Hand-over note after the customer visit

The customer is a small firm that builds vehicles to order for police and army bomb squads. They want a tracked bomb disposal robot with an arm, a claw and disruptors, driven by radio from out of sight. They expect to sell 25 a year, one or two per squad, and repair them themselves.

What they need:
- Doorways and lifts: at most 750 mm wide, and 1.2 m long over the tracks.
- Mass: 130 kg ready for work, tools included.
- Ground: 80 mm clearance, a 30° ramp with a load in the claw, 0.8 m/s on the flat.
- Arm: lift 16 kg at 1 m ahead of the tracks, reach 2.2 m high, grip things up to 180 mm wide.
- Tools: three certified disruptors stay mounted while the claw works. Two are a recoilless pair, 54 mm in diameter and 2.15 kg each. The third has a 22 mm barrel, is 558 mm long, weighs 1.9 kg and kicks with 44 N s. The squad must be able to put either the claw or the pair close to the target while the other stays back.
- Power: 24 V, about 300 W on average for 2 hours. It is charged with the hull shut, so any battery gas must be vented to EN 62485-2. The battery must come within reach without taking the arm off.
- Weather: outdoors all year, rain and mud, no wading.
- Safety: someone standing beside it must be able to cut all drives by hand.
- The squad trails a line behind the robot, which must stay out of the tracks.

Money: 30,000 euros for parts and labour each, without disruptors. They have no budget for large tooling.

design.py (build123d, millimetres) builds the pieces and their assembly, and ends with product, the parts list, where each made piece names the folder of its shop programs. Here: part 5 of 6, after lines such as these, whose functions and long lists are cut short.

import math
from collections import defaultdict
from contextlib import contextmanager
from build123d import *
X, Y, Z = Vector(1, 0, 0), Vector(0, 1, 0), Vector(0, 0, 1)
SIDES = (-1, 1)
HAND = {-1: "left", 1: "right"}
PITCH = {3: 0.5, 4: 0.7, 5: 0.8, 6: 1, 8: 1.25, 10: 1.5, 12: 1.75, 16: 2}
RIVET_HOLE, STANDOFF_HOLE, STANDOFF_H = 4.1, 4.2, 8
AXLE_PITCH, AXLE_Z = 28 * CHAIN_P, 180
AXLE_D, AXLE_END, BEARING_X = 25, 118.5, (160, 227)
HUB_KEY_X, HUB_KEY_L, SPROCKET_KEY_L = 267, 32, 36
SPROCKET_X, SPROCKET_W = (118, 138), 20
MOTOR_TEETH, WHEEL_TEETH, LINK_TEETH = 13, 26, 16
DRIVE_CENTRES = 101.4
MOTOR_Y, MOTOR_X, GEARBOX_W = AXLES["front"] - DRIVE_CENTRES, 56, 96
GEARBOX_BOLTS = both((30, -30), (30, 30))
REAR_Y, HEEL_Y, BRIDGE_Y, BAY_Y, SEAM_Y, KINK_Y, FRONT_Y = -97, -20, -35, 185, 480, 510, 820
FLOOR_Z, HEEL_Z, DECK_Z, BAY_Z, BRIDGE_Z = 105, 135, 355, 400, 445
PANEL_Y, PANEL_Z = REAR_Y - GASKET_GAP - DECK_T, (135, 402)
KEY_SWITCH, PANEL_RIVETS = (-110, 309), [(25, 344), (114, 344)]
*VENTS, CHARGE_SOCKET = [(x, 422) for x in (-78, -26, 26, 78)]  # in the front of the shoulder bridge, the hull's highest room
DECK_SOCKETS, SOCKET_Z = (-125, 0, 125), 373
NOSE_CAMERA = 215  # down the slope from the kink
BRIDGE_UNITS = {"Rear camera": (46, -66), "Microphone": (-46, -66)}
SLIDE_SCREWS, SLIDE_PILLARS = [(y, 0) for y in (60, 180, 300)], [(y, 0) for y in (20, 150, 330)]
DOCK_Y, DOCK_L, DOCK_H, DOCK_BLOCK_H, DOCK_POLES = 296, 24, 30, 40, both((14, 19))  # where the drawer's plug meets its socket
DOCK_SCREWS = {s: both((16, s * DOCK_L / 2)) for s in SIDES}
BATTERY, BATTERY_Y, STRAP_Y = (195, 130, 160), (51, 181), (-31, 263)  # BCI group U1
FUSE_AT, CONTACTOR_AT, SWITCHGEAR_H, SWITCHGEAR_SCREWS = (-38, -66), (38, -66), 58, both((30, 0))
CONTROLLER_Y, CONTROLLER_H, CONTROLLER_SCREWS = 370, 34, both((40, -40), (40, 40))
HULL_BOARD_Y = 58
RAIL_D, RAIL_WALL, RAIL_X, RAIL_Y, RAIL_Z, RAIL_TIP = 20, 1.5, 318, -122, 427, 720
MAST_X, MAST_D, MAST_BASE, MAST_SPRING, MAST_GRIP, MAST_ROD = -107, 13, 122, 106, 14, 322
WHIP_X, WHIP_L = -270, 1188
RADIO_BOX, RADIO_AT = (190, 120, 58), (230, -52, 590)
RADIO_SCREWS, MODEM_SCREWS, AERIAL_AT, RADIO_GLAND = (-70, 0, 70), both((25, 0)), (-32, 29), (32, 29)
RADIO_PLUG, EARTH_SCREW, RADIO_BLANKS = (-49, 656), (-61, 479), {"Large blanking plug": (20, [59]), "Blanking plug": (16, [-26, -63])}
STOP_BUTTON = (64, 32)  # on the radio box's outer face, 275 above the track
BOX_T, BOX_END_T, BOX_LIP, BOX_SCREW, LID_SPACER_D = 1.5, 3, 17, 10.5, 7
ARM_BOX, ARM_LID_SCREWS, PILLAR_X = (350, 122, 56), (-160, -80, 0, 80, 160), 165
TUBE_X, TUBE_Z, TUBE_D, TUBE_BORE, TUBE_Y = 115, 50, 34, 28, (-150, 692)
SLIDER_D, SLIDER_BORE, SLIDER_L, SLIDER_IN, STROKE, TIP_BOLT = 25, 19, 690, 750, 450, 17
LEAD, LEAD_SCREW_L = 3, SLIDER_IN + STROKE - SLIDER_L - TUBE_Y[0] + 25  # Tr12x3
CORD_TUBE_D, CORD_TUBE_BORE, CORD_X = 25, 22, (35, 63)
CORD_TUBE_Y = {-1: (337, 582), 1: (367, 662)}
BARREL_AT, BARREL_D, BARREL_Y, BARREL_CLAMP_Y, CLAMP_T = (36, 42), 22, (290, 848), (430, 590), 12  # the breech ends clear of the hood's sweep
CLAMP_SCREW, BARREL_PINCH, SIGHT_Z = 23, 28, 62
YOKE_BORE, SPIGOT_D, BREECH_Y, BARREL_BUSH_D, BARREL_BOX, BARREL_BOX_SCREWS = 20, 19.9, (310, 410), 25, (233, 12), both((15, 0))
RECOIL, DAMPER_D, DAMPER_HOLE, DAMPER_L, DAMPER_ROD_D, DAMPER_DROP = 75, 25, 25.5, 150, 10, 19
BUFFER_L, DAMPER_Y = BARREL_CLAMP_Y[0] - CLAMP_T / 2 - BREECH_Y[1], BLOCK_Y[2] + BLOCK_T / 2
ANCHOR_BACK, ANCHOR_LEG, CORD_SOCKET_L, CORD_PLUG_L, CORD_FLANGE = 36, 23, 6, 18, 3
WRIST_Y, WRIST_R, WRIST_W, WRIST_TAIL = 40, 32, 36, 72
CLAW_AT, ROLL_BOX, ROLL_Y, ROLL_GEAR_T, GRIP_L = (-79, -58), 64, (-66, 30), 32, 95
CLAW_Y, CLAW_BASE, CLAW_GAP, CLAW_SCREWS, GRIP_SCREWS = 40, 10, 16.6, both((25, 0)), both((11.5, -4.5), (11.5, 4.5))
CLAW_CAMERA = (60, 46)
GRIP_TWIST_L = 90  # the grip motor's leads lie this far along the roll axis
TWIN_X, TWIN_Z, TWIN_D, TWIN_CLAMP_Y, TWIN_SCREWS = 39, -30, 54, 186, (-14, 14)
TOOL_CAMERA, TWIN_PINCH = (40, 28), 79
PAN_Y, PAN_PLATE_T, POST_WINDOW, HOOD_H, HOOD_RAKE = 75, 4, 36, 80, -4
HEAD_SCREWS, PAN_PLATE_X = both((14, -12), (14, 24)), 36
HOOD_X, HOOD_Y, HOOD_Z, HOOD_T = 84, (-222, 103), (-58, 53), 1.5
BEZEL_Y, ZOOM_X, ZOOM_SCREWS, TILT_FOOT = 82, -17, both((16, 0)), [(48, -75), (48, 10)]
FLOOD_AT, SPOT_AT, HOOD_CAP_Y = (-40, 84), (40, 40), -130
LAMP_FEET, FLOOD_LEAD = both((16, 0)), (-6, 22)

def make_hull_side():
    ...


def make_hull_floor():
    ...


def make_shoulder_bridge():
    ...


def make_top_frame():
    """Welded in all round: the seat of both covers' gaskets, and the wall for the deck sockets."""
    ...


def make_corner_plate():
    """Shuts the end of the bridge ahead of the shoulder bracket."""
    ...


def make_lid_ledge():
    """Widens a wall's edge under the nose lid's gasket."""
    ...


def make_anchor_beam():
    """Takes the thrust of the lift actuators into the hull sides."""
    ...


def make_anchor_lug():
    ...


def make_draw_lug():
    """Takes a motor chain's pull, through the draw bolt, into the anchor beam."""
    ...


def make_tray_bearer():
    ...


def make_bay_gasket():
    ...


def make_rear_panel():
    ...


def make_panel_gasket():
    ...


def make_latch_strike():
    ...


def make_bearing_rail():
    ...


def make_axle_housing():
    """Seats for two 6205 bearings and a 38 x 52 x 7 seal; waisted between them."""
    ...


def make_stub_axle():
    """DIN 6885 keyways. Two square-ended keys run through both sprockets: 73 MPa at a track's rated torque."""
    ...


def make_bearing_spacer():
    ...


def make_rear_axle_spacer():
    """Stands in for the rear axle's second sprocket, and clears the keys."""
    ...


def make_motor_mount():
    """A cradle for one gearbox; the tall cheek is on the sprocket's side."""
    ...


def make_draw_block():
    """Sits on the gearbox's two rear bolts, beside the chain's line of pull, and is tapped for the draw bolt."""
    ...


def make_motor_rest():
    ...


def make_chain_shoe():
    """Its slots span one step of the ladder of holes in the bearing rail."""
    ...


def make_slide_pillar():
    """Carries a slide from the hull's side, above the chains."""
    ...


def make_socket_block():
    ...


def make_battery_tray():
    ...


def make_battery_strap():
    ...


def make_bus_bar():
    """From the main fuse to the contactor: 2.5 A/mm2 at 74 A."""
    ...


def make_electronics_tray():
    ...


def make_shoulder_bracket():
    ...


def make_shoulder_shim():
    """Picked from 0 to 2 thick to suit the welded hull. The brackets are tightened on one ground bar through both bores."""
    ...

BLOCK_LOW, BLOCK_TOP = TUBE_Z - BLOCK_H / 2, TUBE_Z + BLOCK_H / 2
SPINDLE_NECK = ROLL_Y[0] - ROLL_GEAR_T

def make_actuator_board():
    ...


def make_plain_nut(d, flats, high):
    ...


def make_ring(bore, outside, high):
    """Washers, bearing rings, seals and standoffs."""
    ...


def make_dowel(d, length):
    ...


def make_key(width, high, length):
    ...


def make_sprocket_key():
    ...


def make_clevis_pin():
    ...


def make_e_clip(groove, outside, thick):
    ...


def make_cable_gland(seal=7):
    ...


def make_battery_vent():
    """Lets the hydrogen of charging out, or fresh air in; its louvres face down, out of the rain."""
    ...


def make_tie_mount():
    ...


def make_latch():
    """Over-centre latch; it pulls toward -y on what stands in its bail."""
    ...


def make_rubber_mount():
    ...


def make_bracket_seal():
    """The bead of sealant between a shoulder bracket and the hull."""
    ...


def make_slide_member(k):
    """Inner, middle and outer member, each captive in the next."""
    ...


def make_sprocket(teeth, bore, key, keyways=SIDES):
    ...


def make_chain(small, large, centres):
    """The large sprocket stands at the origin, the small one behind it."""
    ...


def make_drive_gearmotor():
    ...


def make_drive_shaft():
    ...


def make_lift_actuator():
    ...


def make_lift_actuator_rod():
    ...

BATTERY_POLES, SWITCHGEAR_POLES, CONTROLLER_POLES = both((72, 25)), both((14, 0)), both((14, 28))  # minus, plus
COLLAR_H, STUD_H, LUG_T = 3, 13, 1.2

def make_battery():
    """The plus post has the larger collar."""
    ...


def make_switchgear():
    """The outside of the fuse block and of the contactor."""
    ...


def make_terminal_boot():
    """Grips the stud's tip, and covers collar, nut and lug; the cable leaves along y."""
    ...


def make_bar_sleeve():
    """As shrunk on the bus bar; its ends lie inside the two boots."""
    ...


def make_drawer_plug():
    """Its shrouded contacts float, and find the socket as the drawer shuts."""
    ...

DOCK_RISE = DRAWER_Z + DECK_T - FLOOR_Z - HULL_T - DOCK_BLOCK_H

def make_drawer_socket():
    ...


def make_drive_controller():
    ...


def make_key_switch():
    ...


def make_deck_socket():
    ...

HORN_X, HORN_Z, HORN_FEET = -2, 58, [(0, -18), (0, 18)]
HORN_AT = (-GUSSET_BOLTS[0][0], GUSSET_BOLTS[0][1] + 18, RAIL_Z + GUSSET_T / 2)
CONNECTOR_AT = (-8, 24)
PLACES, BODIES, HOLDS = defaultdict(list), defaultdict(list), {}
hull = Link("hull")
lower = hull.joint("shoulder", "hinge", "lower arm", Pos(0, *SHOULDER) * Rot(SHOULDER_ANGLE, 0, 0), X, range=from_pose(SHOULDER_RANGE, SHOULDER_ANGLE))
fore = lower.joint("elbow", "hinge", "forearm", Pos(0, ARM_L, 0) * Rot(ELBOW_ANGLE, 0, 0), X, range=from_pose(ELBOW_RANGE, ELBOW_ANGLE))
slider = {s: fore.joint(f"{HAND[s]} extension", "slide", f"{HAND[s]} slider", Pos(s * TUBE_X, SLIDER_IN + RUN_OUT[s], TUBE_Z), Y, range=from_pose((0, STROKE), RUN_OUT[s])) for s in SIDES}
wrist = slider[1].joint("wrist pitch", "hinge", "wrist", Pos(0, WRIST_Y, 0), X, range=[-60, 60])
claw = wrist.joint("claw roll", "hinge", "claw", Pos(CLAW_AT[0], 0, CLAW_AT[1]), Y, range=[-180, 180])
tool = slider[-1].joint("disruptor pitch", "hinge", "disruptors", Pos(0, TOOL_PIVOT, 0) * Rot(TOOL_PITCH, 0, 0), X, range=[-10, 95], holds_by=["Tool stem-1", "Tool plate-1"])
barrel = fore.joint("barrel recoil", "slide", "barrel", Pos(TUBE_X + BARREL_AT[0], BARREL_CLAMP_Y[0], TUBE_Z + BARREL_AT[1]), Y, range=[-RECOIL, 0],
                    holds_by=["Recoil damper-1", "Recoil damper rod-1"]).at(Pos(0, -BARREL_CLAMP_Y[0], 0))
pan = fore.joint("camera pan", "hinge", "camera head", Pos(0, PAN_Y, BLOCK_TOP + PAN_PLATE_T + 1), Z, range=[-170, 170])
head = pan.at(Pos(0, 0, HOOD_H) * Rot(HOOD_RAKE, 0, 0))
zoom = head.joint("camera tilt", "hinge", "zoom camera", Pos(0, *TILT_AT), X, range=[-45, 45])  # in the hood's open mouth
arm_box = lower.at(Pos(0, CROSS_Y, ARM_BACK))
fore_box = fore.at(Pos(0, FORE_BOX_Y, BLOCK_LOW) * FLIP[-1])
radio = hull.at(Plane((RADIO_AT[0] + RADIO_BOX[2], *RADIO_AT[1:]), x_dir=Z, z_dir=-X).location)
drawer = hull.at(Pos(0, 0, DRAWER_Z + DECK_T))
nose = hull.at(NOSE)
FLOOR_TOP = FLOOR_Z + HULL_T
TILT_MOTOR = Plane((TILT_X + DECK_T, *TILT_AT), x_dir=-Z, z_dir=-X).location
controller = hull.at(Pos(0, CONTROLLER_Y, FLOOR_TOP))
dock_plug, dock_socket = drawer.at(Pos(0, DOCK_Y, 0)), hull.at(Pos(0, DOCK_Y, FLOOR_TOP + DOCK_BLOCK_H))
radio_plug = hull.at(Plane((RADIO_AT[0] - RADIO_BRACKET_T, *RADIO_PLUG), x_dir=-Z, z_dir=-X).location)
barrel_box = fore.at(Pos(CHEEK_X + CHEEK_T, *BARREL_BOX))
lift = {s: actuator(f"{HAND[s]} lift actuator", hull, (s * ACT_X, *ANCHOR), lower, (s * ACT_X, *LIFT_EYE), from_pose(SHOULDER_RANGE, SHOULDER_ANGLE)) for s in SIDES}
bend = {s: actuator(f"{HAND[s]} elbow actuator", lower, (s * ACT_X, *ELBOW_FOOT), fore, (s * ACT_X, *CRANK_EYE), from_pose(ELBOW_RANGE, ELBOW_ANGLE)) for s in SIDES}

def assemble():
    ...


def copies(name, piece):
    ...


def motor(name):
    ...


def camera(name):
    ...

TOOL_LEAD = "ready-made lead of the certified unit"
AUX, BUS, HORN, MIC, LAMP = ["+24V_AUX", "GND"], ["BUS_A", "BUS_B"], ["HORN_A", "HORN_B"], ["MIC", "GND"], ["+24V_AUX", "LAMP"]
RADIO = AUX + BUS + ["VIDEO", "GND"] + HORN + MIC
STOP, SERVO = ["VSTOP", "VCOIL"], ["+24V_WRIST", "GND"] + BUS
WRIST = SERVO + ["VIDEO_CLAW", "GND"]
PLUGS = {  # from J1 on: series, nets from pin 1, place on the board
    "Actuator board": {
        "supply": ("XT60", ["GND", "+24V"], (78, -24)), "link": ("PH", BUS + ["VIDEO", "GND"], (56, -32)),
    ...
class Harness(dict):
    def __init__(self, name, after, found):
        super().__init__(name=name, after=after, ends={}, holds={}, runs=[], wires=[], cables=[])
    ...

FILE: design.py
def wire_supply(found):
    at, heavy, (minus, plus) = hull.point, ("25 mm2 silicone", 74), SIDES
    loom = Harness("Battery link", "Contactor-1", found)
    loom.lug("minus", "Battery-1", minus)
    loom.lug("plus", "Battery-2", plus)
    loom.run("minus", "plus", cover=None)
    loom.connect("minus", "plus", ["VMID"], *heavy)

    loom = Harness("Battery lead", "Contactor-1", found)
    loom.lug("plus", "Battery-1", plus)
    loom.lug("fuse", "Main fuse-1", -1)
    loom.run("plus", at(-74, -14, 310), at(-87, -29, 280), at(-92, -26, 238), at(-79, -39, 213), "fuse", cover=None)
    loom.connect("plus", "fuse", ["VCELL"], *heavy)

    for (name, net, s), (x, z) in zip((("minus", "GND", minus), ("plus", "VBAT", plus)), DOCK_POLES):
        loom = Harness(f"Drawer {name}", "Contactor-1", found)
        loom.lug("source", "Battery-2" if s == minus else "Contactor-1", s)
        loom.end("plug", dock_plug, "Drawer plug-1", "ferrule", (x, -DOCK_L / 2, DOCK_H), Z, X)
        way = [at(-66, 258, 306)] if s == minus else [at(79, -39, 213), at(92, -26, 238), at(80, -30, 284), at(48, -8, 316), "battery rear", "battery front", at(36, 258, 310)]
        loom.run("source", *way, at(s * 22, 283, 255), "plug", cover=None)
        loom.connect("source", "plug", [net], *heavy)

        loom = Harness(f"Controller {name}", "Drawer socket-1", found)
        loom.end("socket", dock_socket, "Drawer socket-1", "ferrule", (x, DOCK_L, z + DOCK_RISE), Y, X)
        loom.lug("controller", "Drive controller-1", s)
        loom.run("socket", "controller", cover=None)
        loom.connect("socket", "controller", [net], *heavy)

    loom = Harness("Drawer control", "@rear panel", found)
    loom.end("fuse", drawer, "Main fuse-1", "spade 4.8", (FUSE_AT[0], FUSE_AT[1] + 15, SWITCHGEAR_H), Z, X, pitch=9)
    loom.end("coil", drawer, "Contactor-1", "spade 4.8", (CONTACTOR_AT[0], CONTACTOR_AT[1] + 15, SWITCHGEAR_H), Z, X, pitch=9)
    loom.end("key", hull, "Key switch-1", "spade 4.8", (KEY_SWITCH[0], PANEL_Y + 32, KEY_SWITCH[1]), Y, X, pitch=9)
    loom.end("plug", dock_plug, "Drawer plug-1", "ferrule", (0, -DOCK_L / 2, DOCK_H), Z, Y, pitch=5)
    loom.hold("fork", hull, (-38, -22, 314), Y)
    loom.run("fuse", at(-38, -49, 285), "fork", cover=None)
    loom.run("coil", at(26, -50, 265), at(-28, -44, 305), "fork", cover=None)
    loom.run("key", at(-104, -32, 324), at(-76, -44, 332), at(-46, -44, 320), "fork", cover=None)
    loom.run("fork", "control rear", "control front", at(-32, 254, 310), at(-4, 272, 255), "plug")
    loom.connect("fuse", "plug", ["VCHARGE"], "AWG18 silicone", 8, pins=(2, 3))
    for net, a, b, pins in (("VKEY", "fuse", "key", (1, 1)), ("VSTOP", "key", "plug", (2, 1)), ("VCOIL", "coil", "plug", (1, 2)), ("GND", "coil", "plug", (2, 4))):
        loom.connect(a, b, [net], "AWG20", 0.4, pins=pins)

    loom = Harness("Hull supply and stop circuit", "@electronics tray", found)
    loom.plug("Actuator board-1", "supply", "link")
    loom.end("outlet", controller, "Drive controller-1", "ferrule", (40, -38, CONTROLLER_H), Z, X, pitch=5)
    loom.end("socket", dock_socket, "Drawer socket-1", "ferrule", (0, DOCK_L - 8, DOCK_H + DOCK_RISE), Z, X, pitch=5)
    loom.end("charger", hull, "Charging socket-1", "solder", (CHARGE_SOCKET[0], BRIDGE_Y - 12, CHARGE_SOCKET[1]), -Y, X, pitch=5)
    loom.end("stop", hull, "Deck socket-3", "solder", (DECK_SOCKETS[2] + 6, BAY_Y - 12, SOCKET_Z - 4), -Y, X, pitch=2)  # its last two poles
    loom.hold("floor fork", hull, (44, 326, 215), Z)
    loom.hold("board fork", hull, (124, 80, 378), Y)
    loom.run("outlet", "floor fork", cover=None)
    loom.run("socket", at(16, 316, 196), "floor fork", cover=None)
    loom.run("floor fork", at(70, 322, 262), at(135, 298, 296), "right wall", at(156, 175, 322), at(146, 130, 358), "board fork")
    loom.run("board fork", at(106, 42, 390), "supply", cover=None)
    loom.run("board fork", at(100, 20, 380), at(66, 20, 380), "link", cover=None)
    loom.run("board fork", "stop", cover=None)
    loom.run("board fork", at(122, 0, 372), at(100, -50, 375), at(78, -66, 405), "charger", cover=None)
    loom.connect("outlet", "supply", ["GND", "+24V"], "AWG12 silicone", 16)
    loom.connect("outlet", "link", BUS, pins=(3, 1))
    loom.connect("socket", "stop", STOP, "AWG20", 0.4)
    loom.connect("socket", "charger", ["VCHARGE"], "AWG18 silicone", 8, pins=(3, 1))
    loom.connect("socket", "outlet", ["GND"], "AWG20", 0.4, pins=(4, 5))
    loom.connect("charger", "outlet", ["GND"], "AWG18 silicone", 8, pins=(2, 6))


def wire_hull(found):
    at = hull.point
    for k, s in enumerate(SIDES, 1):
        side = HAND[s]
        loom = Harness(f"{side.title()} drive", "Drive controller-1", found)
        loom.end("motor", hull, f"Drive gearmotor-{k}", "lead", (s * 20, MOTOR_Y - 42, AXLE_Z - 18), -Y, Z, pitch=7)
        loom.end("controller", hull, "Drive controller-1", "ferrule", (s * 22, CONTROLLER_Y + 46, FLOOR_TOP + 22), Y, X, pitch=8)
        loom.run("motor", f"{side} beam", "controller")
        loom.connect("motor", "controller", motor("DRIVE")[:2], "10 mm2 silicone", 29.5)
        loom.connect("motor", "controller", motor("BRAKE")[:2], "AWG20", 0.8, pins=(3, 3))

        loom = Harness(f"{side.title()} lift", "@electronics tray", found)
        loom.plug("Actuator board-1", side)
        loom.end("motor", lift[s][0], f"Lift actuator-{k}", "lead", (0, 155, -54), Y, X, pitch=2)
        loom.run("motor", at(s * 75, 400, 335), at(s * 104, 340, 335), at(s * 100, 220, 336), f"{side} tray", at(s * 80, 105, 385), side)
        loom.cable(side, "motor", motor(side.upper()), 5, 1, 6.3, fine=0.34)

    loom = Harness("Nose camera", "@electronics tray", found)
    loom.plug("Actuator board-1", "nose")
    loom.end("camera", nose, "Driving camera-1", "JST PH 4", (0, NOSE_CAMERA, 0), -Z, X)
    loom.run("nose", at(-105, 60, 378), at(-145, 150, 345), "left wall", "left nose", at(-100, 660, 285), at(-25, 700, 272), "camera")
    loom.cable("nose", "camera", camera("NOSE"), 3)

    for k, (name, x) in enumerate(zip(("audio", "rear", "radio"), DECK_SOCKETS), 1):
        _, nets, (u, v) = PLUGS["Actuator board"][name]
        loom = Harness(f"Deck socket {k}", "@electronics tray", found)
        loom.plug("Actuator board-1", name)
        loom.end("socket", hull, f"Deck socket-{k}", "solder", (x, BAY_Y - 12, SOCKET_Z), -Y, X, pitch=1.5)
        loom.run(name, at(u, HULL_BOARD_Y + v + 22, 384), at((u + x) / 2 - 20, 120, 388), "socket")
        loom.cable(name, "socket", nets, 2 + len(nets) / 4, amps=1)


def wire_deck(found):
    at, looms = hull.point, [Harness(name, after, found) for name, after in (("Horn and microphone", "Horn speaker-1"), ("Rear camera", "Microphone-1"), ("Radio", "@radio bracket"))]
    for k, (loom, x, s) in enumerate(zip(looms, DECK_SOCKETS, (-1, 0, -0.3)), 1):
        loom.end("plug", hull, f"Deck socket-{k}", "M23 12", (x, BAY_Y + 58, SOCKET_Z), Y, drawn=f"Deck plug-{k}", keyed=f"shell key {k}")
        loom.run("plug", at(x + s * 14, BAY_Y + 88, 398), at(x + s * 8, BAY_Y + 50, 416), f"deck {k}")
    audio, rear, link = looms
    audio.end("horn", hull, "Horn speaker-1", "lead", (HORN_AT[0] + HORN_X + 26, HORN_AT[1] - 6, HORN_AT[2] + HORN_Z), X, Y, pitch=1.5)
    audio.end("microphone", hull, "Microphone-1", "lead", (BRIDGE_UNITS["Microphone"][0], BRIDGE_UNITS["Microphone"][1] + 34, BRIDGE_Z + 20), Y, X, pitch=1)
    audio.run("deck 1", at(-134, 118, 407), "left edge", at(-205, 60, 415), at(-214, -50, 470), "horn")
    audio.run("deck 1", at(-90, 95, 406), "Microphone tie", at(-46, -10, 436), "microphone")
    audio.cable("plug", "horn", HORN, 2.6, amps=1)
    audio.cable("plug", "microphone", AUX + MIC, 2.8, pin=3)
    rear.end("camera", hull, "Rear camera-1", "lead", (BRIDGE_UNITS["Rear camera"][0], BRIDGE_UNITS["Rear camera"][1] + 27, BRIDGE_Z + 20), Y, X, pitch=1)
    rear.run("deck 2", at(22, 92, 406), "Rear camera tie", at(46, -12, 436), "camera")
    rear.cable("plug", "camera", camera("REAR"), 3.8)
    link.end("radio", radio_plug, "Radio plug-1", "solder", (30, 0, 20), X, Y, pitch=0.5)
    link.run("deck 3", at(134, 118, 407), "right edge", at(196, 70, 430), at(206, -30, 540), "radio")
    link.cable("plug", "radio", RADIO + STOP, 5, amps=0.4)


def wire_radio(found):
    at = radio.point
    loom = Harness("Radio box", "@radio bracket", found)
    loom.end("socket", radio_plug, "Radio plug-1", "solder", (0, 0, -12), -Z, Y, pitch=1.2)
    loom.end("modem", radio, "Radio modem-1", "JST PH 10", (-36, -14, 22), -X, Y)
    loom.end("stop", radio, "Stop button-1", "solder", (*STOP_BUTTON, 26), Z, X, pitch=6)
    loom.hold("fork", radio, (24, 6, 43), X)
    loom.run("socket", at(56, 3, 33), "fork", cover=None)
    loom.run("stop", at(54, 24, 44), "fork", cover=None)
    loom.run("fork", at(-45, -12, 46), at(-66, -14, 34), "modem", cover=None)
    loom.connect("socket", "modem", RADIO, amps=0.4)
    loom.connect("socket", "stop", STOP, "AWG22 PTFE", 0.4, pins=(11, 1))

    loom = Harness("Rod aerial", "Radio modem-1", found)
    loom.end("aerial", radio, "Rod aerial-1", "lead", (RADIO_BOX[0] / 2 - 9, *AERIAL_AT), -X)
    loom.end("modem", radio, "Radio modem-1", "SMA", (36, AERIAL_AT[0] + 10, AERIAL_AT[1] - 5), X)
    loom.ready_made("coax RG178", 1.8, "aerial", "modem")

    at, loom = hull.point, Harness("Whip aerial", "Radio modem-1", found)
    loom.end("aerial", hull, "Whip aerial-1", "lead", (WHIP_X + 9, RAIL_Y, RAIL_Z + 24), X, after="@radio box")
    loom.end("modem", radio, "Radio modem-1", "SMA", (-36, *RADIO_GLAND), -X, fitted_in_place=True)
    loom.ready_made("coax RG58", 5, "aerial", "left rail", at(MAST_X, -103, 448), at(0, -106, 444), "right rail", at(200, -100, 446), at(214, -45, 428), at(240, -18, 420), at(259, -20, 448), "radio gland", "modem")


def trunk(loom, near, far, size, amps):
    """Supply, bus and video from one board to the next."""
    loom.plug(near, "supply out", "link out")
    loom.plug(far, "supply", "link")
    loom.connect("supply out", "supply", ["GND", "+24V_OUT>+24V"], size, amps)
    loom.connect("link out", "link", BUS + ["VIDEO_ARM>VIDEO", "GND"])


def wire_arm(found):
    at, box = lower.point, arm_box.point
    loom = Harness("Shoulder trunk", "@electronics tray", found)
    trunk(loom, "Actuator board-1", "Actuator board-2", "AWG14 silicone", 14)
    loom.hold("fork", hull, (6, 40, 387), Y)
    for plug in ("supply out", "link out"):
        loom.run(plug, "fork", cover=None)
    loom.run("fork", hull.point(30, -20, 384), hull.point(95, -60, 395), "hull gland", at(112, 100, 40), at(128, 180, 88), "arm in gland")
    loom.run("arm in gland", box(130, -32, 36), box(98, -24, 50), "supply", cover=None)
    loom.run("arm in gland", box(128, -36, 30), box(76, -36, 38), "link", cover=None)

    for k, s in enumerate(SIDES, 1):
        side = HAND[s]
        loom = Harness(f"{side.title()} elbow", f"Elbow actuator-{k}", found)
        loom.plug("Actuator board-2", side)
        loom.end("motor", bend[s][0], f"Elbow actuator-{k}", "lead", (0, 80, 44), Z, X, pitch=2)
        loom.run(side, box(s * 72, 22, 46), box(s * 85, 36, 32), f"{side} elbow gland", at(s * 80, 436, 104), at(s * 64, 462, 94), "motor")
        loom.cable(side, "motor", motor(side.upper()), 5, 1, 6.3, fine=0.34)

    loom = Harness("Elbow trunk", "Elbow shaft-1", found)
    trunk(loom, "Actuator board-2", "Bridge board-1", "AWG14 silicone", 14)
    loom.run("supply out", box(0, 24, 44), box(-22, 34, 32), "arm out gland", cover=None)
    loom.run("link out", box(-16, 26, 34), "arm out gland", cover=None)
    loom.run("arm out gland", at(-26, 530, 60), at(-28, 640, -15), fore.point(-30, 50, -35), "forearm in gland")
    loom.run("forearm in gland", fore_box.point(34, -24, 32), fore_box.point(48, -18, 44), "supply", cover=None)
    loom.run("forearm in gland", fore_box.point(36, -18, 33), "link", cover=None)


def wire_forearm(found):
    at, box = fore.point, fore_box.point
    loom = Harness("Extenders", "Elbow shaft-1", found)
    loom.plug("Bridge board-1", "left", "right")
    loom.run("extenders gland", at(28, 100, 14), at(12, 10, 22), "forearm tail")
    for k, s in enumerate(SIDES, 1):
        side = HAND[s]
        loom.end(f"{side} motor", fore, f"Extender gearbox-{k}", "lead", (s * TUBE_X, TUBE_Y[0], TUBE_Z + 34), Y, X, pitch=2)
        loom.run(side, box(-50, 6 - s * 12, 45), box(-33, -26, 34), "extenders gland", cover=None)
        loom.run("forearm tail", at(s * 14, -110, 40), at(s * 40, -105, 78), at(s * 88, -100, 84), f"{side} motor")
        loom.connect(side, f"{side} motor", motor(side.upper()), "AWG18 PTFE", 4.2, "AWG22")

    loom = Harness("Camera head", "@camera head", found)
    loom.plug("Bridge board-1", "head")
    loom.end("pan", fore, "Head gearmotor-1", "lead", (0, PAN_Y + 28, BLOCK_TOP - 34), -Z, X, pitch=1.2)
    loom.end("tilt", head.at(TILT_MOTOR), "Head gearmotor-2", "JST PH 5", (0, 92, -17), Y, X, fitted_in_place=True)
    loom.end("zoom", zoom, "Zoom camera-1", "JST PH 6", (ZOOM_X - 25, -45, 0), -Y, X, fitted_in_place=True)
    loom.hold("fork", fore, (0, 150, 6), Y)
    loom.run("head", box(-2, -24, 34), "head gland", cover=None)
    loom.run("head gland", "fork", cover="braid")
    loom.run("fork", at(0, 105, -8), at(0, PAN_Y, 18), pan.point(0, 0, 20), pan.point(0, -16, POST_WINDOW),
             head.point(0, -70, -38), head.point(2, -104, -12), "tilt bracket")
    loom.run("fork", "pan")
    loom.run("tilt bracket", head.point(12, -44, 30), head.point(40, -60, 34), head.point(40, -88, 12), "tilt", cover=None)
    loom.run("tilt bracket", head.point(-14, -46, 6), head.point(-46, -40, 0), "zoom", cover=None)
    loom.end("Spot", head, "Spot lamp-1", "JST PH 2", (*SPOT_AT, HOOD_Z[1]), -Z, X, fitted_in_place=True)
    loom.end("Flood", head, "Flood lamp-1", "solder", (FLOOD_AT[0], FLOOD_AT[1] - 26, HOOD_Z[1] + 39), -Y, X, pitch=1.5)
    loom.hold("grommet", head, (*FLOOD_LEAD, HOOD_Z[1] - 10), Z)
    loom.run("tilt bracket", head.point(8, -30, 34), head.point(28, 14, 32), "Spot", cover=None)
    loom.run("tilt bracket", head.point(0, -30, 34), head.point(-6, 8, 34), "grommet", cover=None)
    loom.run("grommet", head.point(*FLOOD_LEAD, 66), head.point(-30, 32, 88), "Flood")
    for name, pins in (("Flood", (12, 15)), ("Spot", (13, 14))):
        for k, net in enumerate(LAMP):
            loom.connect("head", name, [net], amps=0.4, pins=(pins[k], k + 1))
    loom.connect("head", "tilt", motor("TILT"), amps=0.3)
    loom.connect("head", "zoom", camera("HEAD") + BUS, pins=(6, 1))
    loom.cable("head", "pan", motor("PAN"), 2.8, amps=0.3, pin=16)

    loom = Harness("Sight", "@right cord 1", found)
    loom.plug("Bridge board-1", "sight")
    loom.end("camera", fore, "Sight camera-1", "M8 4", (TUBE_X + BARREL_AT[0], BARREL_CLAMP_Y[1] - 27, TUBE_Z + SIGHT_Z + 20), -Y, fitted_in_place=True)
    loom.hold("tube", fore, (TUBE_X + TUBE_D / 2 + 2.5, 470, TUBE_Z), Y, "Outer tube-2")
    loom.end("box", barrel_box, "Barrel junction box-1", "lead", (10, 25, -16), Y, X, pitch=1)
    loom.run("sight", box(-32, 8, 38), box(-53, 28, 31), "sight gland")
    loom.run("sight gland", at(85, 385, 12), at(130, 435, 24), "tube", at(128, 498, 85), at(140, 505, 122), "camera")
    loom.run("sight gland", at(76, 364, -2), at(120, 352, -4), at(140, 305, -4), "box")
    loom.cable("sight", "camera", camera("SIGHT"), 4.2)
    loom.cable("sight", "box", AUX + BUS, 3.2, pin=5)

    loom = Harness("Barrel lead", "@right cord 1", found)
    loom.end("box", barrel_box, "Barrel junction box-1", "mould", (20, 25, 0), Y)
    loom.end("tool", barrel, "Barrel disruptor-1", "M8 3", (0, BREECH_Y[1] - 15, -17), -Z)
    loom.ready_made(TOOL_LEAD, 3, "box", at(156, 310, -8), at(158, 360, -32), at(153, 392, 0), "tool")

    loom = Harness("Wrist feed", "@right cord 1", found)
    loom.plug("Bridge board-1", "wrist", "wrist supply")
    loom.end("cord", fore, "Coiled cord right-1", "lead", (TUBE_X - CORD_X[0], CORD_TUBE_Y[1][0] - CORD_FLANGE, TUBE_Z), -Y, X, pitch=0.8)
    loom.run("wrist supply", box(-19, 22, 38), "wrist gland", cover=None)
    loom.run("wrist", box(-12, 22, 36), "wrist gland", cover=None)
    loom.run("wrist gland", at(24, 360, 30), at(34, 335, 54), at(60, 318, 52), "cord")
    loom.connect("wrist supply", "cord", WRIST[:2], "AWG18 PTFE", 4.2)
    loom.connect("wrist", "cord", WRIST[2:], pins=(1, 3))

    loom = Harness("Tool feed", "@right cord 1", found)
    loom.plug("Bridge board-1", "tools")
    loom.run("tools", box(34, 22, 36), "tools gland")
    for k, (x, nets) in enumerate(zip(CORD_X, (AUX + BUS, camera("AIM")))):
        loom.end(f"cord {k + 1}", fore, f"Coiled cord left-{k + 1}", "lead", (x - TUBE_X, CORD_TUBE_Y[-1][0] - CORD_FLANGE, TUBE_Z), -Y, X, pitch=1)
        loom.run("tools gland", at(-20, 356, 28), at(-18, 330, 56 - 8 * k), at((x - TUBE_X - 18) / 2, 304 + 4 * k, 54 - 6 * k), f"cord {k + 1}")
        loom.cable("tools", f"cord {k + 1}", nets, 2.9, pin=4 * k + 1)


def wire_tips(found):
    nipple, fixed = CORD_SOCKET_L - TIP_BOLT - ANCHOR_BACK, wrist.at(body=slider[1].body)
    x, z = CONNECTOR_AT[0], WRIST_W / 2 + 2 + CONNECTOR_AT[1]
    loom = Harness("Wrist link", "@claw", found)
    loom.end("cord", slider[1], "Cord socket-1", "lead", (-CORD_X[0], nipple, 0), Y, X, pitch=0.8)
    loom.end("connector", slider[1], "Wrist connector-1", "solder", (x, -TIP_BOLT - 66, z), -Y, X, pitch=0.8)
    loom.run("cord", fixed.point(-31, -58, 12), "cord anchor", fixed.point(-32, -125, 25), fixed.point(-20, -146, 34), "connector")
    loom.connect("cord", "connector", WRIST, "AWG18 PTFE", 4.2)

    loom, at = Harness("Claw", "@claw", found), wrist.point
    loom.end("connector", slider[1], "Wrist connector-1", "solder", (x, 28 - TIP_BOLT, z), Y, X, pitch=0.4, fitted_in_place=True)
    loom.end("pitch", fixed, "Pitch gearmotor-1", "lead", (WRIST_W / 2 + 12, 28, 5), Y, Z, pitch=1)
    loom.end("roll", wrist, "Roll gearmotor-1", "M8 4", (CLAW_AT[0], SPINDLE_NECK, CLAW_AT[1] - 45), -Y)
    loom.end("camera", wrist, "Claw camera-1", "lead", (CLAW_AT[0] - 20, CLAW_CAMERA[0], CLAW_AT[1] + CLAW_CAMERA[1] + 14), -X, Y, pitch=1)
    loom.run("connector", at(0, 20, 42), at(18, 48, 18), "pitch")
    loom.run("connector", at(-22, 2, 44), at(-74, 2, 28), at(-113, 0, 0), "roll housing")
    loom.run("roll housing", at(-118, -14, -72), "roll tail")
    loom.run("roll tail", at(-116, -130, -90), at(-98, -158, -100), "roll")
    loom.run("roll housing", at(-123, 18, -74), at(-129, 32, -42), at(-125, 52, -4), "camera")
    loom.connect("connector", "roll", SERVO, "AWG24 PTFE", 1.3, pins=(5, 1))
    loom.connect("connector", "camera", WRIST[:2] + WRIST[4:], pins=(9, 1))
    loom.cable("connector", "pitch", SERVO, 3, 0.25, 1.5)

    loom = Harness("Grip leads", "@claw", found)  # single wires, which bear the roll's twist; those of the bus are twisted as a pair
    loom.end("connector", slider[1], "Wrist connector-1", "solder", (x, 28 - TIP_BOLT, z + 4), Y, X, pitch=0.4, fitted_in_place=True)
    loom.end("grip", claw, "Grip gearmotor-1", "lead", (0, CLAW_Y - GRIP_L, 0), -Y, X, pitch=1, after="Grip gearmotor-1")
    loom.run("connector", at(-22, 4, 50), at(-74, 6, 34), at(-115, 2, 4), "roll housing", at(-122, -14, -74), "roll tail",
             at(-125, -142, -64), at(-102, -168, -60), claw.point(0, CLAW_Y - GRIP_L - GRIP_TWIST_L, 0), claw.point(0, SPINDLE_NECK - 19, 0), "grip")
    loom.connect("connector", "grip", SERVO, "AWG24 PTFE", 1.3, "AWG26 PTFE", screened=False)

    tip = slider[-1]
    loom = Harness("Tool box", "Aiming camera-1", found)
    loom.end("cord", tip, "Cord socket-2", "lead", (CORD_X[0], nipple, 0), Y, X, pitch=1)
    loom.end("box", tip, "Tool junction box-1", "lead", (22, -TIP_BOLT - 34, -40), Y, X, pitch=1)
    loom.run("cord", tip.point(30, -6, -20), "box")
    loom.cable("cord", "box", AUX + BUS, 3.2)

    loom = Harness("Aiming camera", "Aiming camera-1", found)
    loom.end("cord", tip, "Cord socket-3", "lead", (CORD_X[1], nipple, 0), Y, X, pitch=1)
    loom.end("camera", tool, "Aiming camera-1", "lead", (0, TOOL_CAMERA[0] - 20, TOOL_CAMERA[1] + 30), -Y, X, pitch=1)
    loom.run("cord", tip.point(64, 0, 25), tip.point(45, 10, 70), tip.point(10, 45, 62), "camera")
    loom.cable("cord", "camera", camera("AIM"), 3.2)

    for k, s in enumerate(SIDES, 1):
        loom = Harness(f"{HAND[s].title()} tool lead", "Aiming camera-1", found)
        loom.end("box", tip, "Tool junction box-1", "mould", (3 + s * 16, -TIP_BOLT - 34, -68), Y)
        loom.end("tool", tool, f"Recoilless disruptor-{k}", "M8 3", (s * TWIN_X, TWIN_CLAMP_Y + CLAMP_T / 2 - 104, TWIN_Z), -Y)
        loom.ready_made(TOOL_LEAD, 3, "box", tip.point(s * 34, -10, -58), "tool")


def harnesses():
    found = []
    for wire in (wire_supply, wire_hull, wire_deck, wire_radio, wire_arm, wire_forearm, wire_tips):
        wire(found)
    return found


CUT_LENGTHS = {  # run by run
    "Battery link": [165],
    "Battery lead": [175],
    "Drawer minus": [200],
    "Controller minus": [67],
    "Drawer plus": [220, 155, 215],
    "Controller plus": [67],
    "Drawer control": [115, 155, 130, 65, 155, 215],
    "Hull supply and stop circuit": [70, 60, 210, 195, 85, 135, 100, 215],
    "Left drive": [68, 88],
    "Right drive": [68, 88],
    "Left lift": [330, 95],
    "Right lift": [330, 95],
    "Nose camera": [260, 355, 250],
    "Deck socket 1": [180],
    "Deck socket 2": [175],
    "Deck socket 3": [215],
    "Horn and microphone": [180, 70, 255, 155, 95],
    "Rear camera": [175, 140, 100],
    "Radio": [225, 70, 310],
    "Radio box": [130, 65, 140],
    "Rod aerial": [40],
    "Whip aerial": [115, 315, 235, 57],
    "Shoulder trunk": [50, 60, 220, 275, 115, 135],
    "Elbow trunk": [95, 75, 565, 85, 75],
    "Left elbow": [95, 140],
    "Right elbow": [95, 140],
    "Extenders": [270, 115, 225, 100, 225],
    "Camera head": [70, 47, 385, 65, 175, 130, 150, 110, 90],
    "Sight": [105, 190, 130, 205],
    "Barrel lead": [215],
    "Wrist feed": [70, 75, 180],
    "Tool feed": [75, 180, 150],
    "Wrist link": [58, 105],
    "Claw": [130, 190, 75, 165, 155],
    "Grip leads": [192, 78, 260],
    "Tool box": [105],
    "Aiming camera": [215],
    "Left tool lead": [175],
    "Right tool lead": [200],
}


# The bill of materials

SHEET, PLATE, STEEL, STAINLESS = "aluminium 5052-H32", "aluminium 6061-T6", "mild steel S235", "stainless steel 304"
GREY, WHITE, BLACK = "#b9bec6 paint", "#d8dade paint", "#17181a paint"
MADE = [
    (SHEET, GREY, ["Hull side", "Hull floor", "Shoulder bridge", "Top frame", "Corner plate", "Deck", "Bay lid", "Slot plate", "Nose lid", "Rear panel", "Arm box", "Arm box end", "Arm box lid"]),
    (SHEET, WHITE, ["Radio box", "Radio box end", "Radio bracket", "Camera hood", "Camera tray"]),
    (SHEET, BLACK, ["Forearm box", "Forearm box end", "Forearm box lid", "Pan plate", "Camera bezel"]),
    (SHEET, "aluminium", ["Fuse hatch", "Motor mount", "Motor rest", "Battery tray", "Electronics tray", "Tilt bracket"]),
    (PLATE, GREY, ["Anchor beam", "Anchor lug", "Draw lug", "Tray bearer", "Lid ledge"]),
    (PLATE, WHITE, ["Finger pad"]),
    (PLATE, "aluminium", ["Bearing rail", "Axle housing", "Wheel hub", "Shoulder bracket", "Mast base", "Mast rod", "Slide pillar", "Socket block", "Rear axle spacer", "Roll spacer", "Draw block"]),
    (PLATE, BLACK, ["Lower beam", "Tie bar", "Cross plate", "Actuator lug", "Cross block", "Forearm cheek", "Elbow crank", "Cord tube left", "Cord tube right",
                    "Single cord clamp", "Double cord clamp", "Barrel clamp", "Sight clamp", "Wrist housing", "Claw hanger", "Roll housing", "Claw body", "Claw finger",
                    "Tool plate", "Twin clamp", "Camera post", "Camera cradle", "Damper block"]),
    (STEEL, BLACK, ["Rear rail", "Side rail", "Rail sleeve", "Rail post", "Rail outrigger", "Rail gusset", "Rail crush tube", "Mast crush tube", "Whip crush tube",
                    "Claw camera bracket", "Cord anchor left", "Cord anchor right"]),
    (STAINLESS, "stainless steel", ["Latch strike", "Battery strap", "Shoulder pin", "Elbow shaft", "Finger link", "Tool stem", "Shoulder shim", "Wrist spacer"]),
    ("stainless steel 420", "stainless steel", ["Tyre guide"]),  # bent soft, then hardened to a spring temper
    ("alloy steel 42CrMo4", "zinc steel", ["Wrist shaft"]),  # from quenched and tempered bar
    ("alloy steel 42CrMo4", BLACK, ["Claw tube"]),
    ("steel C45", "zinc steel", ["Stub axle", "Bearing spacer", "Recoil yoke"]),
    ("aluminium 7075-T6", "aluminium", ["Roll spindle"]),
    ("aluminium 7075-T6", BLACK, ["Outer tube", "Sliding tube"]),
    ("brass C360", "brass", ["Nose bush"]),
    ("phosphor bronze", "bronze", ["Grip nut"]),
    ("copper", "nickel", ["Bus bar"]),
    ("acetal (POM)", "white plastic", ["Chain shoe"]),
    ("rubber NR", "black rubber", ["Track belt", "Track cleat"]),  # the belt is aramid-plied conveyor belting
    ("rubber NBR", "black rubber", ["Hatch gasket"]),
    ("rubber EPDM", "black rubber", ["Actuator gaiter"]),
    ("rubber NBR", "white rubber", ["Pad facing"]),
    ("foam", "black rubber", ["Lid gasket", "Panel gasket", "Deck gasket", "Bay gasket", "Arm box gasket", "Forearm box gasket", "Radio box gasket"]),  # closed-cell EPDM
    ("FR4", "green plastic", ["Actuator board", "Bridge board"]),
]


def thread(d, start, end, male=False, pitch=None):
    return {"male": male, "d": d, "pitch": pitch or PITCH[d], "from": list(start), "to": list(end)}


def threads(d, z0, z1, points=((0, 0),), **kind):
    return [thread(d, (*p, z0), (*p, z1), **kind) for p in points]


def studs(level, poles):
    return threads(6, level + COLLAR_H, level + STUD_H, poles, male=True)


def bought(name, finish, grams=None, **more):
    return {"bought": name, "finish": finish, **({"grams": grams} if grams else {}), **more}


WHEEL = "utility wheel, 6 inch steel rim with 12.5 x 4.50-6 lugged pneumatic tyre"
DRIVE = "brushed worm gear motor 24 V 600 W, 27:1, 111 rpm, 42 N m, with spring-applied brake 4 N m and suppressor"
LIFT = "self-locking linear actuator 24 V 150 W, 4 kN, 325 stroke, with potentiometer, limit switches and suppressor"
BEND = "worm-driven linear actuator with pancake motor 24 V 150 W, 6 kN, 146 stroke, with potentiometer, limit switches and suppressor"
EXTEND = "pancake motor 24 V 100 W with worm gearbox 6:1 and lead screw Tr12x3, 1 kN, with geared ten-turn potentiometer, limit switches and suppressor"
TILT = "hollow-shaft worm and spur gear motor 24 V 35 W, 1200:1, 50 N m, self-locking, with RS-485 driver and absolute encoder"
ROLL = "hollow-shaft planetary and spur gear motor 24 V 30 W, 400:1, 15 N m, with brake, RS-485 driver and absolute encoder"
GRIP = "planetary gear motor 24 V 30 W, 32 mm, 5 N m, with M8 lead screw, thrust bearing, encoder, current-limiting RS-485 driver and potted PTFE leads"
HEAD = "hollow-shaft worm gear motor 24 V 6 W, 3 N m, 3.5 rpm, self-locking, with full-turn analogue Hall angle sensor and suppressor"
SLIDE = "three-member ball-bearing drawer slide 12.7 x 50 x 356, 380 travel, 60 kg a pair, locking when out"
DISRUPTOR, FLOOD, SPOT = "certified recoilless disruptor with aiming laser", "LED flood lamp 24 V 10 W", "LED spot lamp 24 V 10 W"
CAMERA = "sealed colour camera 24 V 2 W with LED ring"
DAMPER = "hydraulic recoil damper M25 x 1.5, 75 stroke, 500 J a stroke, 8 kN, with 60 N return spring"
CORDS = {-1: "coiled cord 2 x 0.25 mm2 and a screened signal line, with flanged bung and screw-locked M12 plug",
         1: "coiled cord 2 x 0.75 mm2, screened pair and micro coax, with flanged bung and screw-locked M12 plug"}
FINE = {"male": True, "pitch": 1.5}
BOUGHT = {
    "Rim": bought(WHEEL, "white paint", 850, material="mild steel S235"),
    "Tyre": bought(WHEEL, "black rubber", 1300, material="rubber NR"),
    "Tyre valve": bought(WHEEL, "black rubber", 10, material="rubber NR"),
    "Drive gearmotor": bought(DRIVE, "dark grey paint", 5200, threads=[thread(6, (s * GEARBOX_W / 2, *p), (s * (GEARBOX_W / 2 - 15), *p)) for s in SIDES for p in GEARBOX_BOLTS]),
    "Drive shaft": bought(DRIVE, "steel", 420, threads=threads(6, SPROCKET_X[1] - 0.5, SPROCKET_X[0] + 3)),
    "Motor sprocket": bought("sprocket 08B-1, 13 teeth, bore 17 with keyway", "blackened steel", material="steel C45"),
    "Drive sprocket": bought("sprocket 08B-1, 26 teeth, bore 25 with two keyways", "blackened steel", material="steel C45"),
    "Link sprocket": bought("sprocket 08B-1, 16 teeth, bore 25 with two keyways", "blackened steel", material="steel C45"),
    "Drive chain": bought("roller chain 08B-1, 36 links with joining link", "steel", 320),
    "Link chain": bought("roller chain 08B-1, 72 links with joining link", "steel", 630),
    "Axle seal": bought("shaft seal 38 x 52 x 7", "black rubber", 14, material="rubber NBR"),
    "Axle key": bought("parallel key DIN 6885 A 8 x 7 x 32", "steel", material="steel C45"),
    "Sprocket key": bought("parallel key DIN 6885 B 8 x 7 x 36", "steel", material="steel C45"),
    "Guide key": bought("round-ended parallel key 5 x 4 x 20", "steel", material="steel C45"),
    **{f"Spring pin {size}": bought(f"heavy spring pin ISO 8752 {size}", "stainless steel", material="stainless steel 420") for size in ("3x6", "6x24", "6x36")},
    "Slide inner member": bought(SLIDE, "zinc steel", 140, threads=[thread(4, (0, *p), (3.4, *p)) for p in SLIDE_SCREWS]),
    "Slide middle member": bought(SLIDE, "zinc steel", 240),
    "Slide outer member": bought(SLIDE, "zinc steel", 240),
    "Spacer washer": bought("spacer washer 5.3 x 10 x 2", "stainless steel"),
    "Pad washer": bought("rubber friction washer 5 x 10 x 1.2", "black rubber", material="rubber NBR"),
    "Pad pin": bought("ISO2338 5x24", "stainless steel"),
    "Recoil buffer": bought("rubber buffer ring 21.5 x 36 x 14", "black rubber", material="rubber NR"),
    "Recoil damper": bought(DAMPER, "blackened steel", 380, threads=threads(DAMPER_D, 0, -45, **FINE)),
    "Recoil damper rod": bought(DAMPER, "chrome", 70, threads=threads(8, BREECH_Y[0] - CLAMP_T - DAMPER_Y, BREECH_Y[0] - 1 - DAMPER_Y, male=True)),
    "Damper nut": bought("lock nut M25 x 1.5", "zinc steel", material="steel C45", threads=threads(DAMPER_D, 0, 8, pitch=1.5)),
    "Barrel bush": bought("flanged dry plain bush 22 x 25 x 13.5", "black plastic", material="acetal (POM)"),
    "Gaiter clip": bought("open-ended ear clip for a boot, 32 x 7", "stainless steel", flexible=True),
    "Bar sleeve": bought("heat-shrink sleeve 19, 28 long", "red plastic", material="LDPE"),
    "Draw nut": bought("ISO4032 M6", "stainless steel"),
    "Lid spacer": bought("spacer washer 4.3 x 7 x 2", "stainless steel"),
    "Bracket seal": bought("polyurethane sealant, a bead", "light grey rubber", material="TPU"),
    "Terminal boot": bought("rubber terminal boot for an M6 lug", "black rubber", material="rubber EPDM"),
    **{piece: bought(f"rubber blanking plug {d}", "white rubber", material="rubber EPDM") for piece, (d, _) in RADIO_BLANKS.items()},
    "Axle end washer": bought("shaft end washer 9 x 36 x 3", "zinc steel"),
    "Hub washer": bought("washer 17 x 38 x 5", "zinc steel"),
    "Washer M6": bought("washer ISO 7093 6.4 x 18 x 1.6", "stainless steel"),
    "Large washer M6": bought("washer 6.4 x 24 x 2", "stainless steel"),

    "Large washer M8": bought("washer ISO 7093 8.4 x 24 x 2", "stainless steel"),
    "Lock washer M10": bought("wedge lock washer 10.5 x 20 x 2", "stainless steel"),
    "Thrust washer": bought("thrust washer 20.2 x 37 x 2.75", "stainless steel"),
    "Finger washer": bought("thrust washer 6.2 x 14 x 2", "bronze"),
    "Pivot bush": bought("flanged bronze bush 20 x 23 x 11.5", "bronze", material="phosphor bronze"),
    "Clevis pin": bought("grooved clevis pin 12 x 29", "stainless steel"),
    "E-clip": bought("DIN6799 9", "stainless steel"),
    "Link pin": bought("ISO2338 5x16", "stainless steel"),
    "Finger pin": bought("hardened dowel pin ISO 8734, 6 m6 x 36", "stainless steel", material="stainless steel 420"),
    "Spindle nut": bought("thin lock nut M12, fine pitch 1", "stainless steel", threads=threads(12, 0, 7, pitch=1)),
    "Spindle spacer": bought("spacer sleeve 12.2 x 20 x 7", "stainless steel"),
    "Standoff": bought("STANDOFF M3x8", "stainless steel"),
    "Hatch stud": bought("STUD M5x16", "stainless steel"),
    "Wing nut": bought("DIN315 M5", "stainless steel"),
    "Lid pillar": bought("hexagon pillar M4, tapped both ends", "aluminium", 5, threads=threads(4, 0, ARM_BOX[2] - BOX_T)),
    "Track rivet": bought("flat-head tubular rivet DIN 7338 C 5 x 12, with washer 5.3 x 15 x 0.8", "stainless steel", 2, set=True),
    "Belt lacing": bought("hinged staple clip for 6 mm belting, 127 wide, 35 N/mm", "stainless steel", 35, set=True),
    "Lacing pin": bought("grooved hinge pin 4 x 130 for belt lacing", "stainless steel"),
    "Lacing clip": bought("DIN6799 3.2", "stainless steel"),
    "Latch": bought("over-centre latch clip with wire bail", "stainless steel", 28),
    "Latch keeper": bought("latch keeper", "stainless steel", 6),
    "Rubber mount": bought("rubber bobbin mount 15 x 10, M4", "black plastic", 6, threads=threads(4, 0, -6, male=True) + threads(4, 10, 3)),
    "Rail end cap": bought("rubber tube end plug 20", "black rubber", 4, material="rubber EPDM"),
    "Hood cap": bought("rubber blanking plug 22", "light grey rubber", 4, material="rubber EPDM"),
    "Lead grommet": bought("rubber push-in grommet 10 x 3", "black rubber", material="rubber EPDM"),
    "Cable gland": bought("cable gland M16 x 1.5, IP67", "black plastic", 10, threads=threads(16, 0, -8, **FINE)),
    "Reducing gland": bought("cable gland M16 x 1.5 with reducing seal, IP67", "black plastic", 10, threads=threads(16, 0, -8, **FINE)),
    "Battery vent": bought("hooded louvre vent M20 x 1.5, 180 mm2 free", "light grey plastic", 9, threads=threads(20, 0, -10, **FINE)),
    "Cord socket": bought("M12 hybrid panel socket, 2 poles 12 A and 4 signal poles, IP67, with pigtail", "nickel", 12, threads=threads(12, 2, -11, male=True, pitch=1)),
    "Panel nut M12": bought("panel lock nut M12 x 1", "nickel", 2, threads=threads(12, 0, 3, pitch=1)),
    "Tie mount": bought("self-adhesive cable tie mount 19 x 19", "black plastic", 1, material="PA6"),
    "Terminal nut": bought("ISO4032 M6", "nickel"),
    **{f"Panel nut M{d}": bought(f"panel lock nut M{d} x 1.5", "nickel", 5, threads=threads(d, 0, 4, pitch=1.5)) for d in (16, 20, 22)},
    **{f"Bearing {size} {ring} ring": bought(f"BEARING {size}", "steel") for size in (6205, 6004) for ring in ("inner", "outer")},
    **{f"Bearing 6808 {ring} ring": bought("sealed ball bearing 6808, 40 x 52 x 7", "steel", 16) for ring in ("inner", "outer")},
    "Lift actuator": bought(LIFT, BLACK, 2000),
    "Lift actuator rod": bought(LIFT, "stainless steel", 550),
    "Elbow actuator": bought(BEND, "aluminium", 650),
    "Elbow motor": bought(BEND, "zinc steel", 850),
    "Elbow actuator rod": bought(BEND, "stainless steel", 300),
    "Extender gearbox": bought(EXTEND, "aluminium", 450, threads=[thread(6, (25, 12, 0), (TUBE_D / 2, 12, 0))]),
    "Extender motor": bought(EXTEND, "brass", 750),
    "Lead screw": bought(EXTEND, "steel", 500, threads=[thread(12, (0, 30, 0), (0, LEAD_SCREW_L, 0), male=True, pitch=LEAD)]),
    "Lead nut": bought("lead screw nut Tr12x3 with M20 x 1 spigot", "bronze", 150, threads=[thread(20, (0, 0, 0), (0, 15, 0), male=True, pitch=1), thread(12, (0, -30, 0), (0, 15, 0), pitch=LEAD)]),
    "Pitch gearmotor": bought(TILT, BLACK, 1100),
    "Pitch output": bought(TILT, "steel", 120),
    "Roll gearmotor": bought(ROLL, BLACK, 700),
    "Roll output": bought(ROLL, "steel", 100),
    "Grip gearmotor": bought(GRIP, "steel", 340, threads=[thread(3, (x, 0, z), (x, -8, z)) for x, z in GRIP_SCREWS]),
    "Grip screw": bought(GRIP, "stainless steel", 25, threads=[thread(8, (0, 12, 0), (0, 53, 0), male=True)]),
    "Head gearmotor": bought(HEAD, BLACK, 330, threads=threads(4, 0, -10, HEAD_SCREWS)),
    "Pan shaft": bought(HEAD, "steel", 30),
    "Tilt shaft": bought(HEAD, "steel", 40),
    "Battery": bought("sealed lead-acid battery 12 V 35 Ah, U1", "dark grey plastic", 11000, threads=studs(BATTERY[2], BATTERY_POLES)),
    "Main fuse": bought("ignition-protected fuse block 32 V: main fuse 80 A on studs, control fuse 2 A, charging fuse 10 A", "black plastic", 90, threads=studs(SWITCHGEAR_H, SWITCHGEAR_POLES)),
    "Contactor": bought("ignition-protected contactor 100 A, coil 24 V with diode", "black plastic", 280, threads=studs(SWITCHGEAR_H, SWITCHGEAR_POLES)),
    "Drive controller": bought("potted two-channel motor controller 24 V, 2 x 35 A and 60 A for 10 s, with brake outputs, fused 25 A outlet, terminated RS-485 port and link-loss stop", "aluminium", 480,
                               threads=threads(5, 0, 10, CONTROLLER_SCREWS) + studs(CONTROLLER_H, CONTROLLER_POLES)),
    "Drawer plug": bought("floating drawer plug, 2 poles 100 A and 4 poles 15 A", "black plastic", 60, threads=threads(4, 0, 8, DOCK_SCREWS[-1])),
    "Drawer socket": bought("drawer socket, 2 poles 100 A and 4 poles 15 A", "black plastic", 60, threads=threads(4, 0, 8, DOCK_SCREWS[1])),
    "Radio plug": bought("angled circular plug with jam-nut socket, 12 poles 5 A", "black plastic", 45, threads=threads(20, 0, -12, **FINE)),
    "Key switch": bought("ignition-protected key switch 24 V 5 A", "#6b6254 plastic", 90, threads=threads(20, 0, -12, **FINE)),
    "Stop button": bought("latching emergency stop button 24 V 3 A, 40 mm head, IP67", "red plastic", 45, threads=threads(22, 0, -12, **FINE)),
    "Deck socket": bought("circular jam-nut socket, 12 poles 23 A", "#5d5738 paint", 35, threads=threads(20, 0, -12, **FINE)),
    "Charging socket": bought("capped jam-nut socket, 2 poles 23 A", "#5d5738 paint", 35, threads=threads(20, 0, -12, **FINE)),
    "Deck plug": bought("circular bayonet plug with cable clip, 12 poles 23 A", "#6f6644 paint", 60),
    "Driving camera": bought(CAMERA + ", 48 mm", "aluminium", 170),
    "Rear camera": bought(CAMERA + ", 54 mm", BLACK, 200),
    "Sight camera": bought(CAMERA + ", 54 mm, long lens", BLACK, 200),
    "Claw camera": bought(CAMERA + ", 40 mm", BLACK, 100),
    "Aiming camera": bought(CAMERA + ", 40 mm, long lens", "aluminium", 100),
    "Microphone": bought("weatherproof microphone with amplifier 24 V", BLACK, 150),
    "Zoom camera": bought("sealed zoom camera 24 V 8 W with LED ring", "black plastic", 280, threads=[thread(4, (0, *p), (-9, *p)) for p in ZOOM_SCREWS]),
    "Flood lamp": bought(FLOOD, BLACK, 140, threads=threads(4, 0, 8, LAMP_FEET)),
    "Flood lens": bought(FLOOD, "clear", 20, material="glass"),
    "Spot lamp": bought(SPOT, BLACK, 260, threads=threads(4, 0, 8, LAMP_FEET)),
    "Spot lens": bought(SPOT, "chrome", 50),
    "Horn speaker": bought("horn speaker 8 ohm 10 W", "black plastic", 380, threads=threads(5, 0, 7, HORN_FEET)),
    "Radio modem": bought("data, audio and video radio 24 V 8 W", "aluminium", 300, threads=threads(4, 0, 8, MODEM_SCREWS)),
    "Rod aerial": bought("rod antenna 2.4 GHz, bulkhead mount, with SMA pigtail", "black plastic", 120, threads=threads(16, 0, -9, **FINE)),
    "Whip aerial": bought("whip antenna, VHF", "blackened steel", 90, threads=threads(6, 0, 14)),
    "Mast spring": bought("barrel coil spring, 3.8 wire", "stainless steel", 150, material="stainless spring steel 301", flexible=True),
    "Tether hook": bought("swivel snap hook with shackle", "stainless steel", 55),
    "Recoilless disruptor": bought(DISRUPTOR, "stainless steel", 1500),
    "Disruptor head": bought(DISRUPTOR, BLACK, 650),
    "Barrel disruptor": bought("certified barrel disruptor", "blackened steel", 1900),
    "Tool junction box": bought("isolated tool junction box with hanger", BLACK, 180),
    "Barrel junction box": bought("isolated tool junction box, one channel", BLACK, 80),
    "Wrist connector": bought("inline circular plug pair, 6 poles 10 A, with a four-way splitter with self-resetting 2.5 A fuses, in a clip", "#8b8263 paint", 80, threads=threads(6, 0, 7)),
    **{f"Coiled cord {HAND[s]}": bought(CORDS[s], "black rubber", 70, material="TPU", flexible=True) for s in SIDES},
    **{f"Cord plug {HAND[s]}": bought(CORDS[s], "nickel", 8, threads=threads(12, -4, -11.5, pitch=1)) for s in SIDES},
}
# Every screw without a lock nut goes in with thread lock.
STANDARDS = {"Cap screw": "ISO4762", "Button screw": "ISO7380", "Countersunk screw": "ISO10642", "Hex bolt": "ISO4017", "Set screw": "ISO4026",
             "Lock nut": "ISO7040", "Clinch nut": "CLINCH", "Rivet": "RIVET"}


def piece_list():
    pieces = {name: {"folder": name.lower().replace(" ", "_"), "material": material, "finish": finish} for material, finish, names in MADE for name in names}
    for name in PLACES:
        kind, _, size = name.rpartition(" ")
        if kind in STANDARDS:
            pieces[name] = bought(f"{STANDARDS[kind]} {size}", "stainless steel")
    return {**pieces, **BOUGHT}


def drive(joint, fixed, moving, rated, peak, speed):
    # Only the track drives and the claw roll have a brake; the others are held by their self-locking worm or screw
    return {"joint": joint, "by": [fixed, moving], "rated": rated, "peak": peak, "speed": speed, "brake": True}


if __name__ == "__main__":
    assemble()
    assembly = Compound(children=[
        *copies("Hull floor", make_hull_floor()),  # Hull floor
        *copies("Anchor beam", make_anchor_beam()),  # Anchor beam
        *copies("Anchor lug", make_anchor_lug()),  # Anchor lug
        *copies("Draw lug", make_draw_lug()),  # Draw lug
        *copies("Hull side", make_hull_side()),  # Hull side
        *copies("Tray bearer", make_tray_bearer()),  # Tray bearer
        *copies("Shoulder bridge", make_shoulder_bridge()),  # Shoulder bridge
        *copies("Top frame", make_top_frame()),  # Top frame
        *copies("Lid ledge", make_lid_ledge()),  # Lid ledge
        *copies("Corner plate", make_corner_plate()),  # Corner plate
        *copies("Tie mount", make_tie_mount()),  # Tie mount
        *copies("Bearing rail", make_bearing_rail()),  # Bearing rail
        *copies("Stub axle", make_stub_axle()),  # Stub axle
        *copies("Axle housing", make_axle_housing()),  # Axle housing
        *copies("Bearing 6205 outer ring", make_ring(34.1, 52, 15)),  # Bearing 6205 outer ring
        *copies("Bearing 6205 inner ring", make_ring(25, 33.6, 15)),  # Bearing 6205 inner ring
        *copies("Bearing spacer", make_bearing_spacer()),  # Bearing spacer
        *copies("Axle seal", make_ring(38, 52, 7)),  # Axle seal
        *copies("Axle key", make_key(8, 7, HUB_KEY_L)),  # Axle key
        *copies("Sprocket key", make_sprocket_key()),  # Sprocket key
        *copies("Rear axle spacer", make_rear_axle_spacer()),  # Rear axle spacer
        *copies("Link sprocket", make_sprocket(LINK_TEETH, AXLE_D, 8)),  # Link sprocket
        *copies("Axle end washer", make_ring(9, 36, 3)),  # Axle end washer
        *copies("Drive sprocket", make_sprocket(WHEEL_TEETH, AXLE_D, 8)),  # Drive sprocket
        *copies("Chain shoe", make_chain_shoe()),  # Chain shoe
        *copies("Washer M6", make_ring(6.4, 18, 1.6)),  # Washer M6
        *copies("Motor rest", make_motor_rest()),  # Motor rest
        *copies("Motor mount", make_motor_mount()),  # Motor mount
        *copies("Draw block", make_draw_block()),  # Draw block
        *copies("Draw nut", make_plain_nut(6, 10, 5.2)),  # Draw nut
        *copies("Drive gearmotor", make_drive_gearmotor()),  # Drive gearmotor
        *copies("Drive shaft", make_drive_shaft()),  # Drive shaft
        *copies("Motor sprocket", make_sprocket(MOTOR_TEETH, 17, 5, keyways=[1])),  # Motor sprocket
        *copies("Large washer M6", make_ring(6.4, 24, 2)),  # Large washer M6
        *copies("Drive chain", make_chain(MOTOR_TEETH, WHEEL_TEETH, DRIVE_CENTRES)),  # Drive chain
        *copies("Link chain", make_chain(LINK_TEETH, LINK_TEETH, AXLE_PITCH)),  # Link chain
        *copies("Drive controller", make_drive_controller()),  # Drive controller
        *copies("Socket block", make_socket_block()),  # Socket block
        *copies("Drawer socket", make_drawer_socket()),  # Drawer socket
        *copies("Terminal nut", make_plain_nut(6, 10, 5.2)),  # Terminal nut
        *copies("Terminal boot", make_terminal_boot()),  # Terminal boot
        *copies("Lift actuator", make_lift_actuator()),  # Lift actuator
        *copies("Lift actuator rod", make_lift_actuator_rod()),  # Lift actuator rod
        *copies("Clevis pin", make_clevis_pin()),  # Clevis pin
        *copies("E-clip", make_e_clip(9, 18.5, 1.1)),  # E-clip
        *copies("Shoulder bracket", make_shoulder_bracket()),  # Shoulder bracket
        *copies("Shoulder shim", make_shoulder_shim()),  # Shoulder shim
        *copies("Bracket seal", make_bracket_seal()),  # Bracket seal
        *copies("Cable gland", make_cable_gland()),  # Cable gland
        *copies("Panel nut M16", make_plain_nut(16, 20, 4)),  # Panel nut M16
        *copies("Charging socket", make_deck_socket()),  # Charging socket
        *copies("Panel nut M20", make_plain_nut(20, 24, 4)),  # Panel nut M20
        *copies("Battery vent", make_battery_vent()),  # Battery vent
        *copies("Deck socket", make_deck_socket()),  # Deck socket
        *copies("Battery tray", make_battery_tray()),  # Battery tray
        *copies("Slide inner member", make_slide_member(0)),  # Slide inner member
        *copies("Slide middle member", make_slide_member(1)),  # Slide middle member
        *copies("Slide outer member", make_slide_member(2)),  # Slide outer member
        *copies("Slide pillar", make_slide_pillar()),  # Slide pillar
        *copies("Drawer plug", make_drawer_plug()),  # Drawer plug
        *copies("Battery", make_battery()),  # Battery
        *copies("Battery strap", make_battery_strap()),  # Battery strap
        *copies("Main fuse", make_switchgear()),  # Main fuse
        *copies("Contactor", make_switchgear()),  # Contactor
        *copies("Bus bar", make_bus_bar()),  # Bus bar
        *copies("Bar sleeve", make_bar_sleeve()),  # Bar sleeve
        *copies("Rear panel", make_rear_panel()),  # Rear panel
        *copies("Hatch stud", make_dowel(5, 16)),  # Hatch stud
        *copies("Latch strike", make_latch_strike()),  # Latch strike
        *copies("Panel gasket", make_panel_gasket()),  # Panel gasket
        *copies("Key switch", make_key_switch()),  # Key switch
        *copies("Latch", make_latch()),  # Latch
        *copies("Rubber mount", make_rubber_mount()),  # Rubber mount
        *copies("Electronics tray", make_electronics_tray()),  # Electronics tray
        *copies("Standoff", make_ring(3, STANDOFF_HOLE, STANDOFF_H)),  # Standoff
        *copies("Actuator board", make_actuator_board()),  # Actuator board
        *copies("Bay gasket", make_bay_gasket()),  # Bay gasket
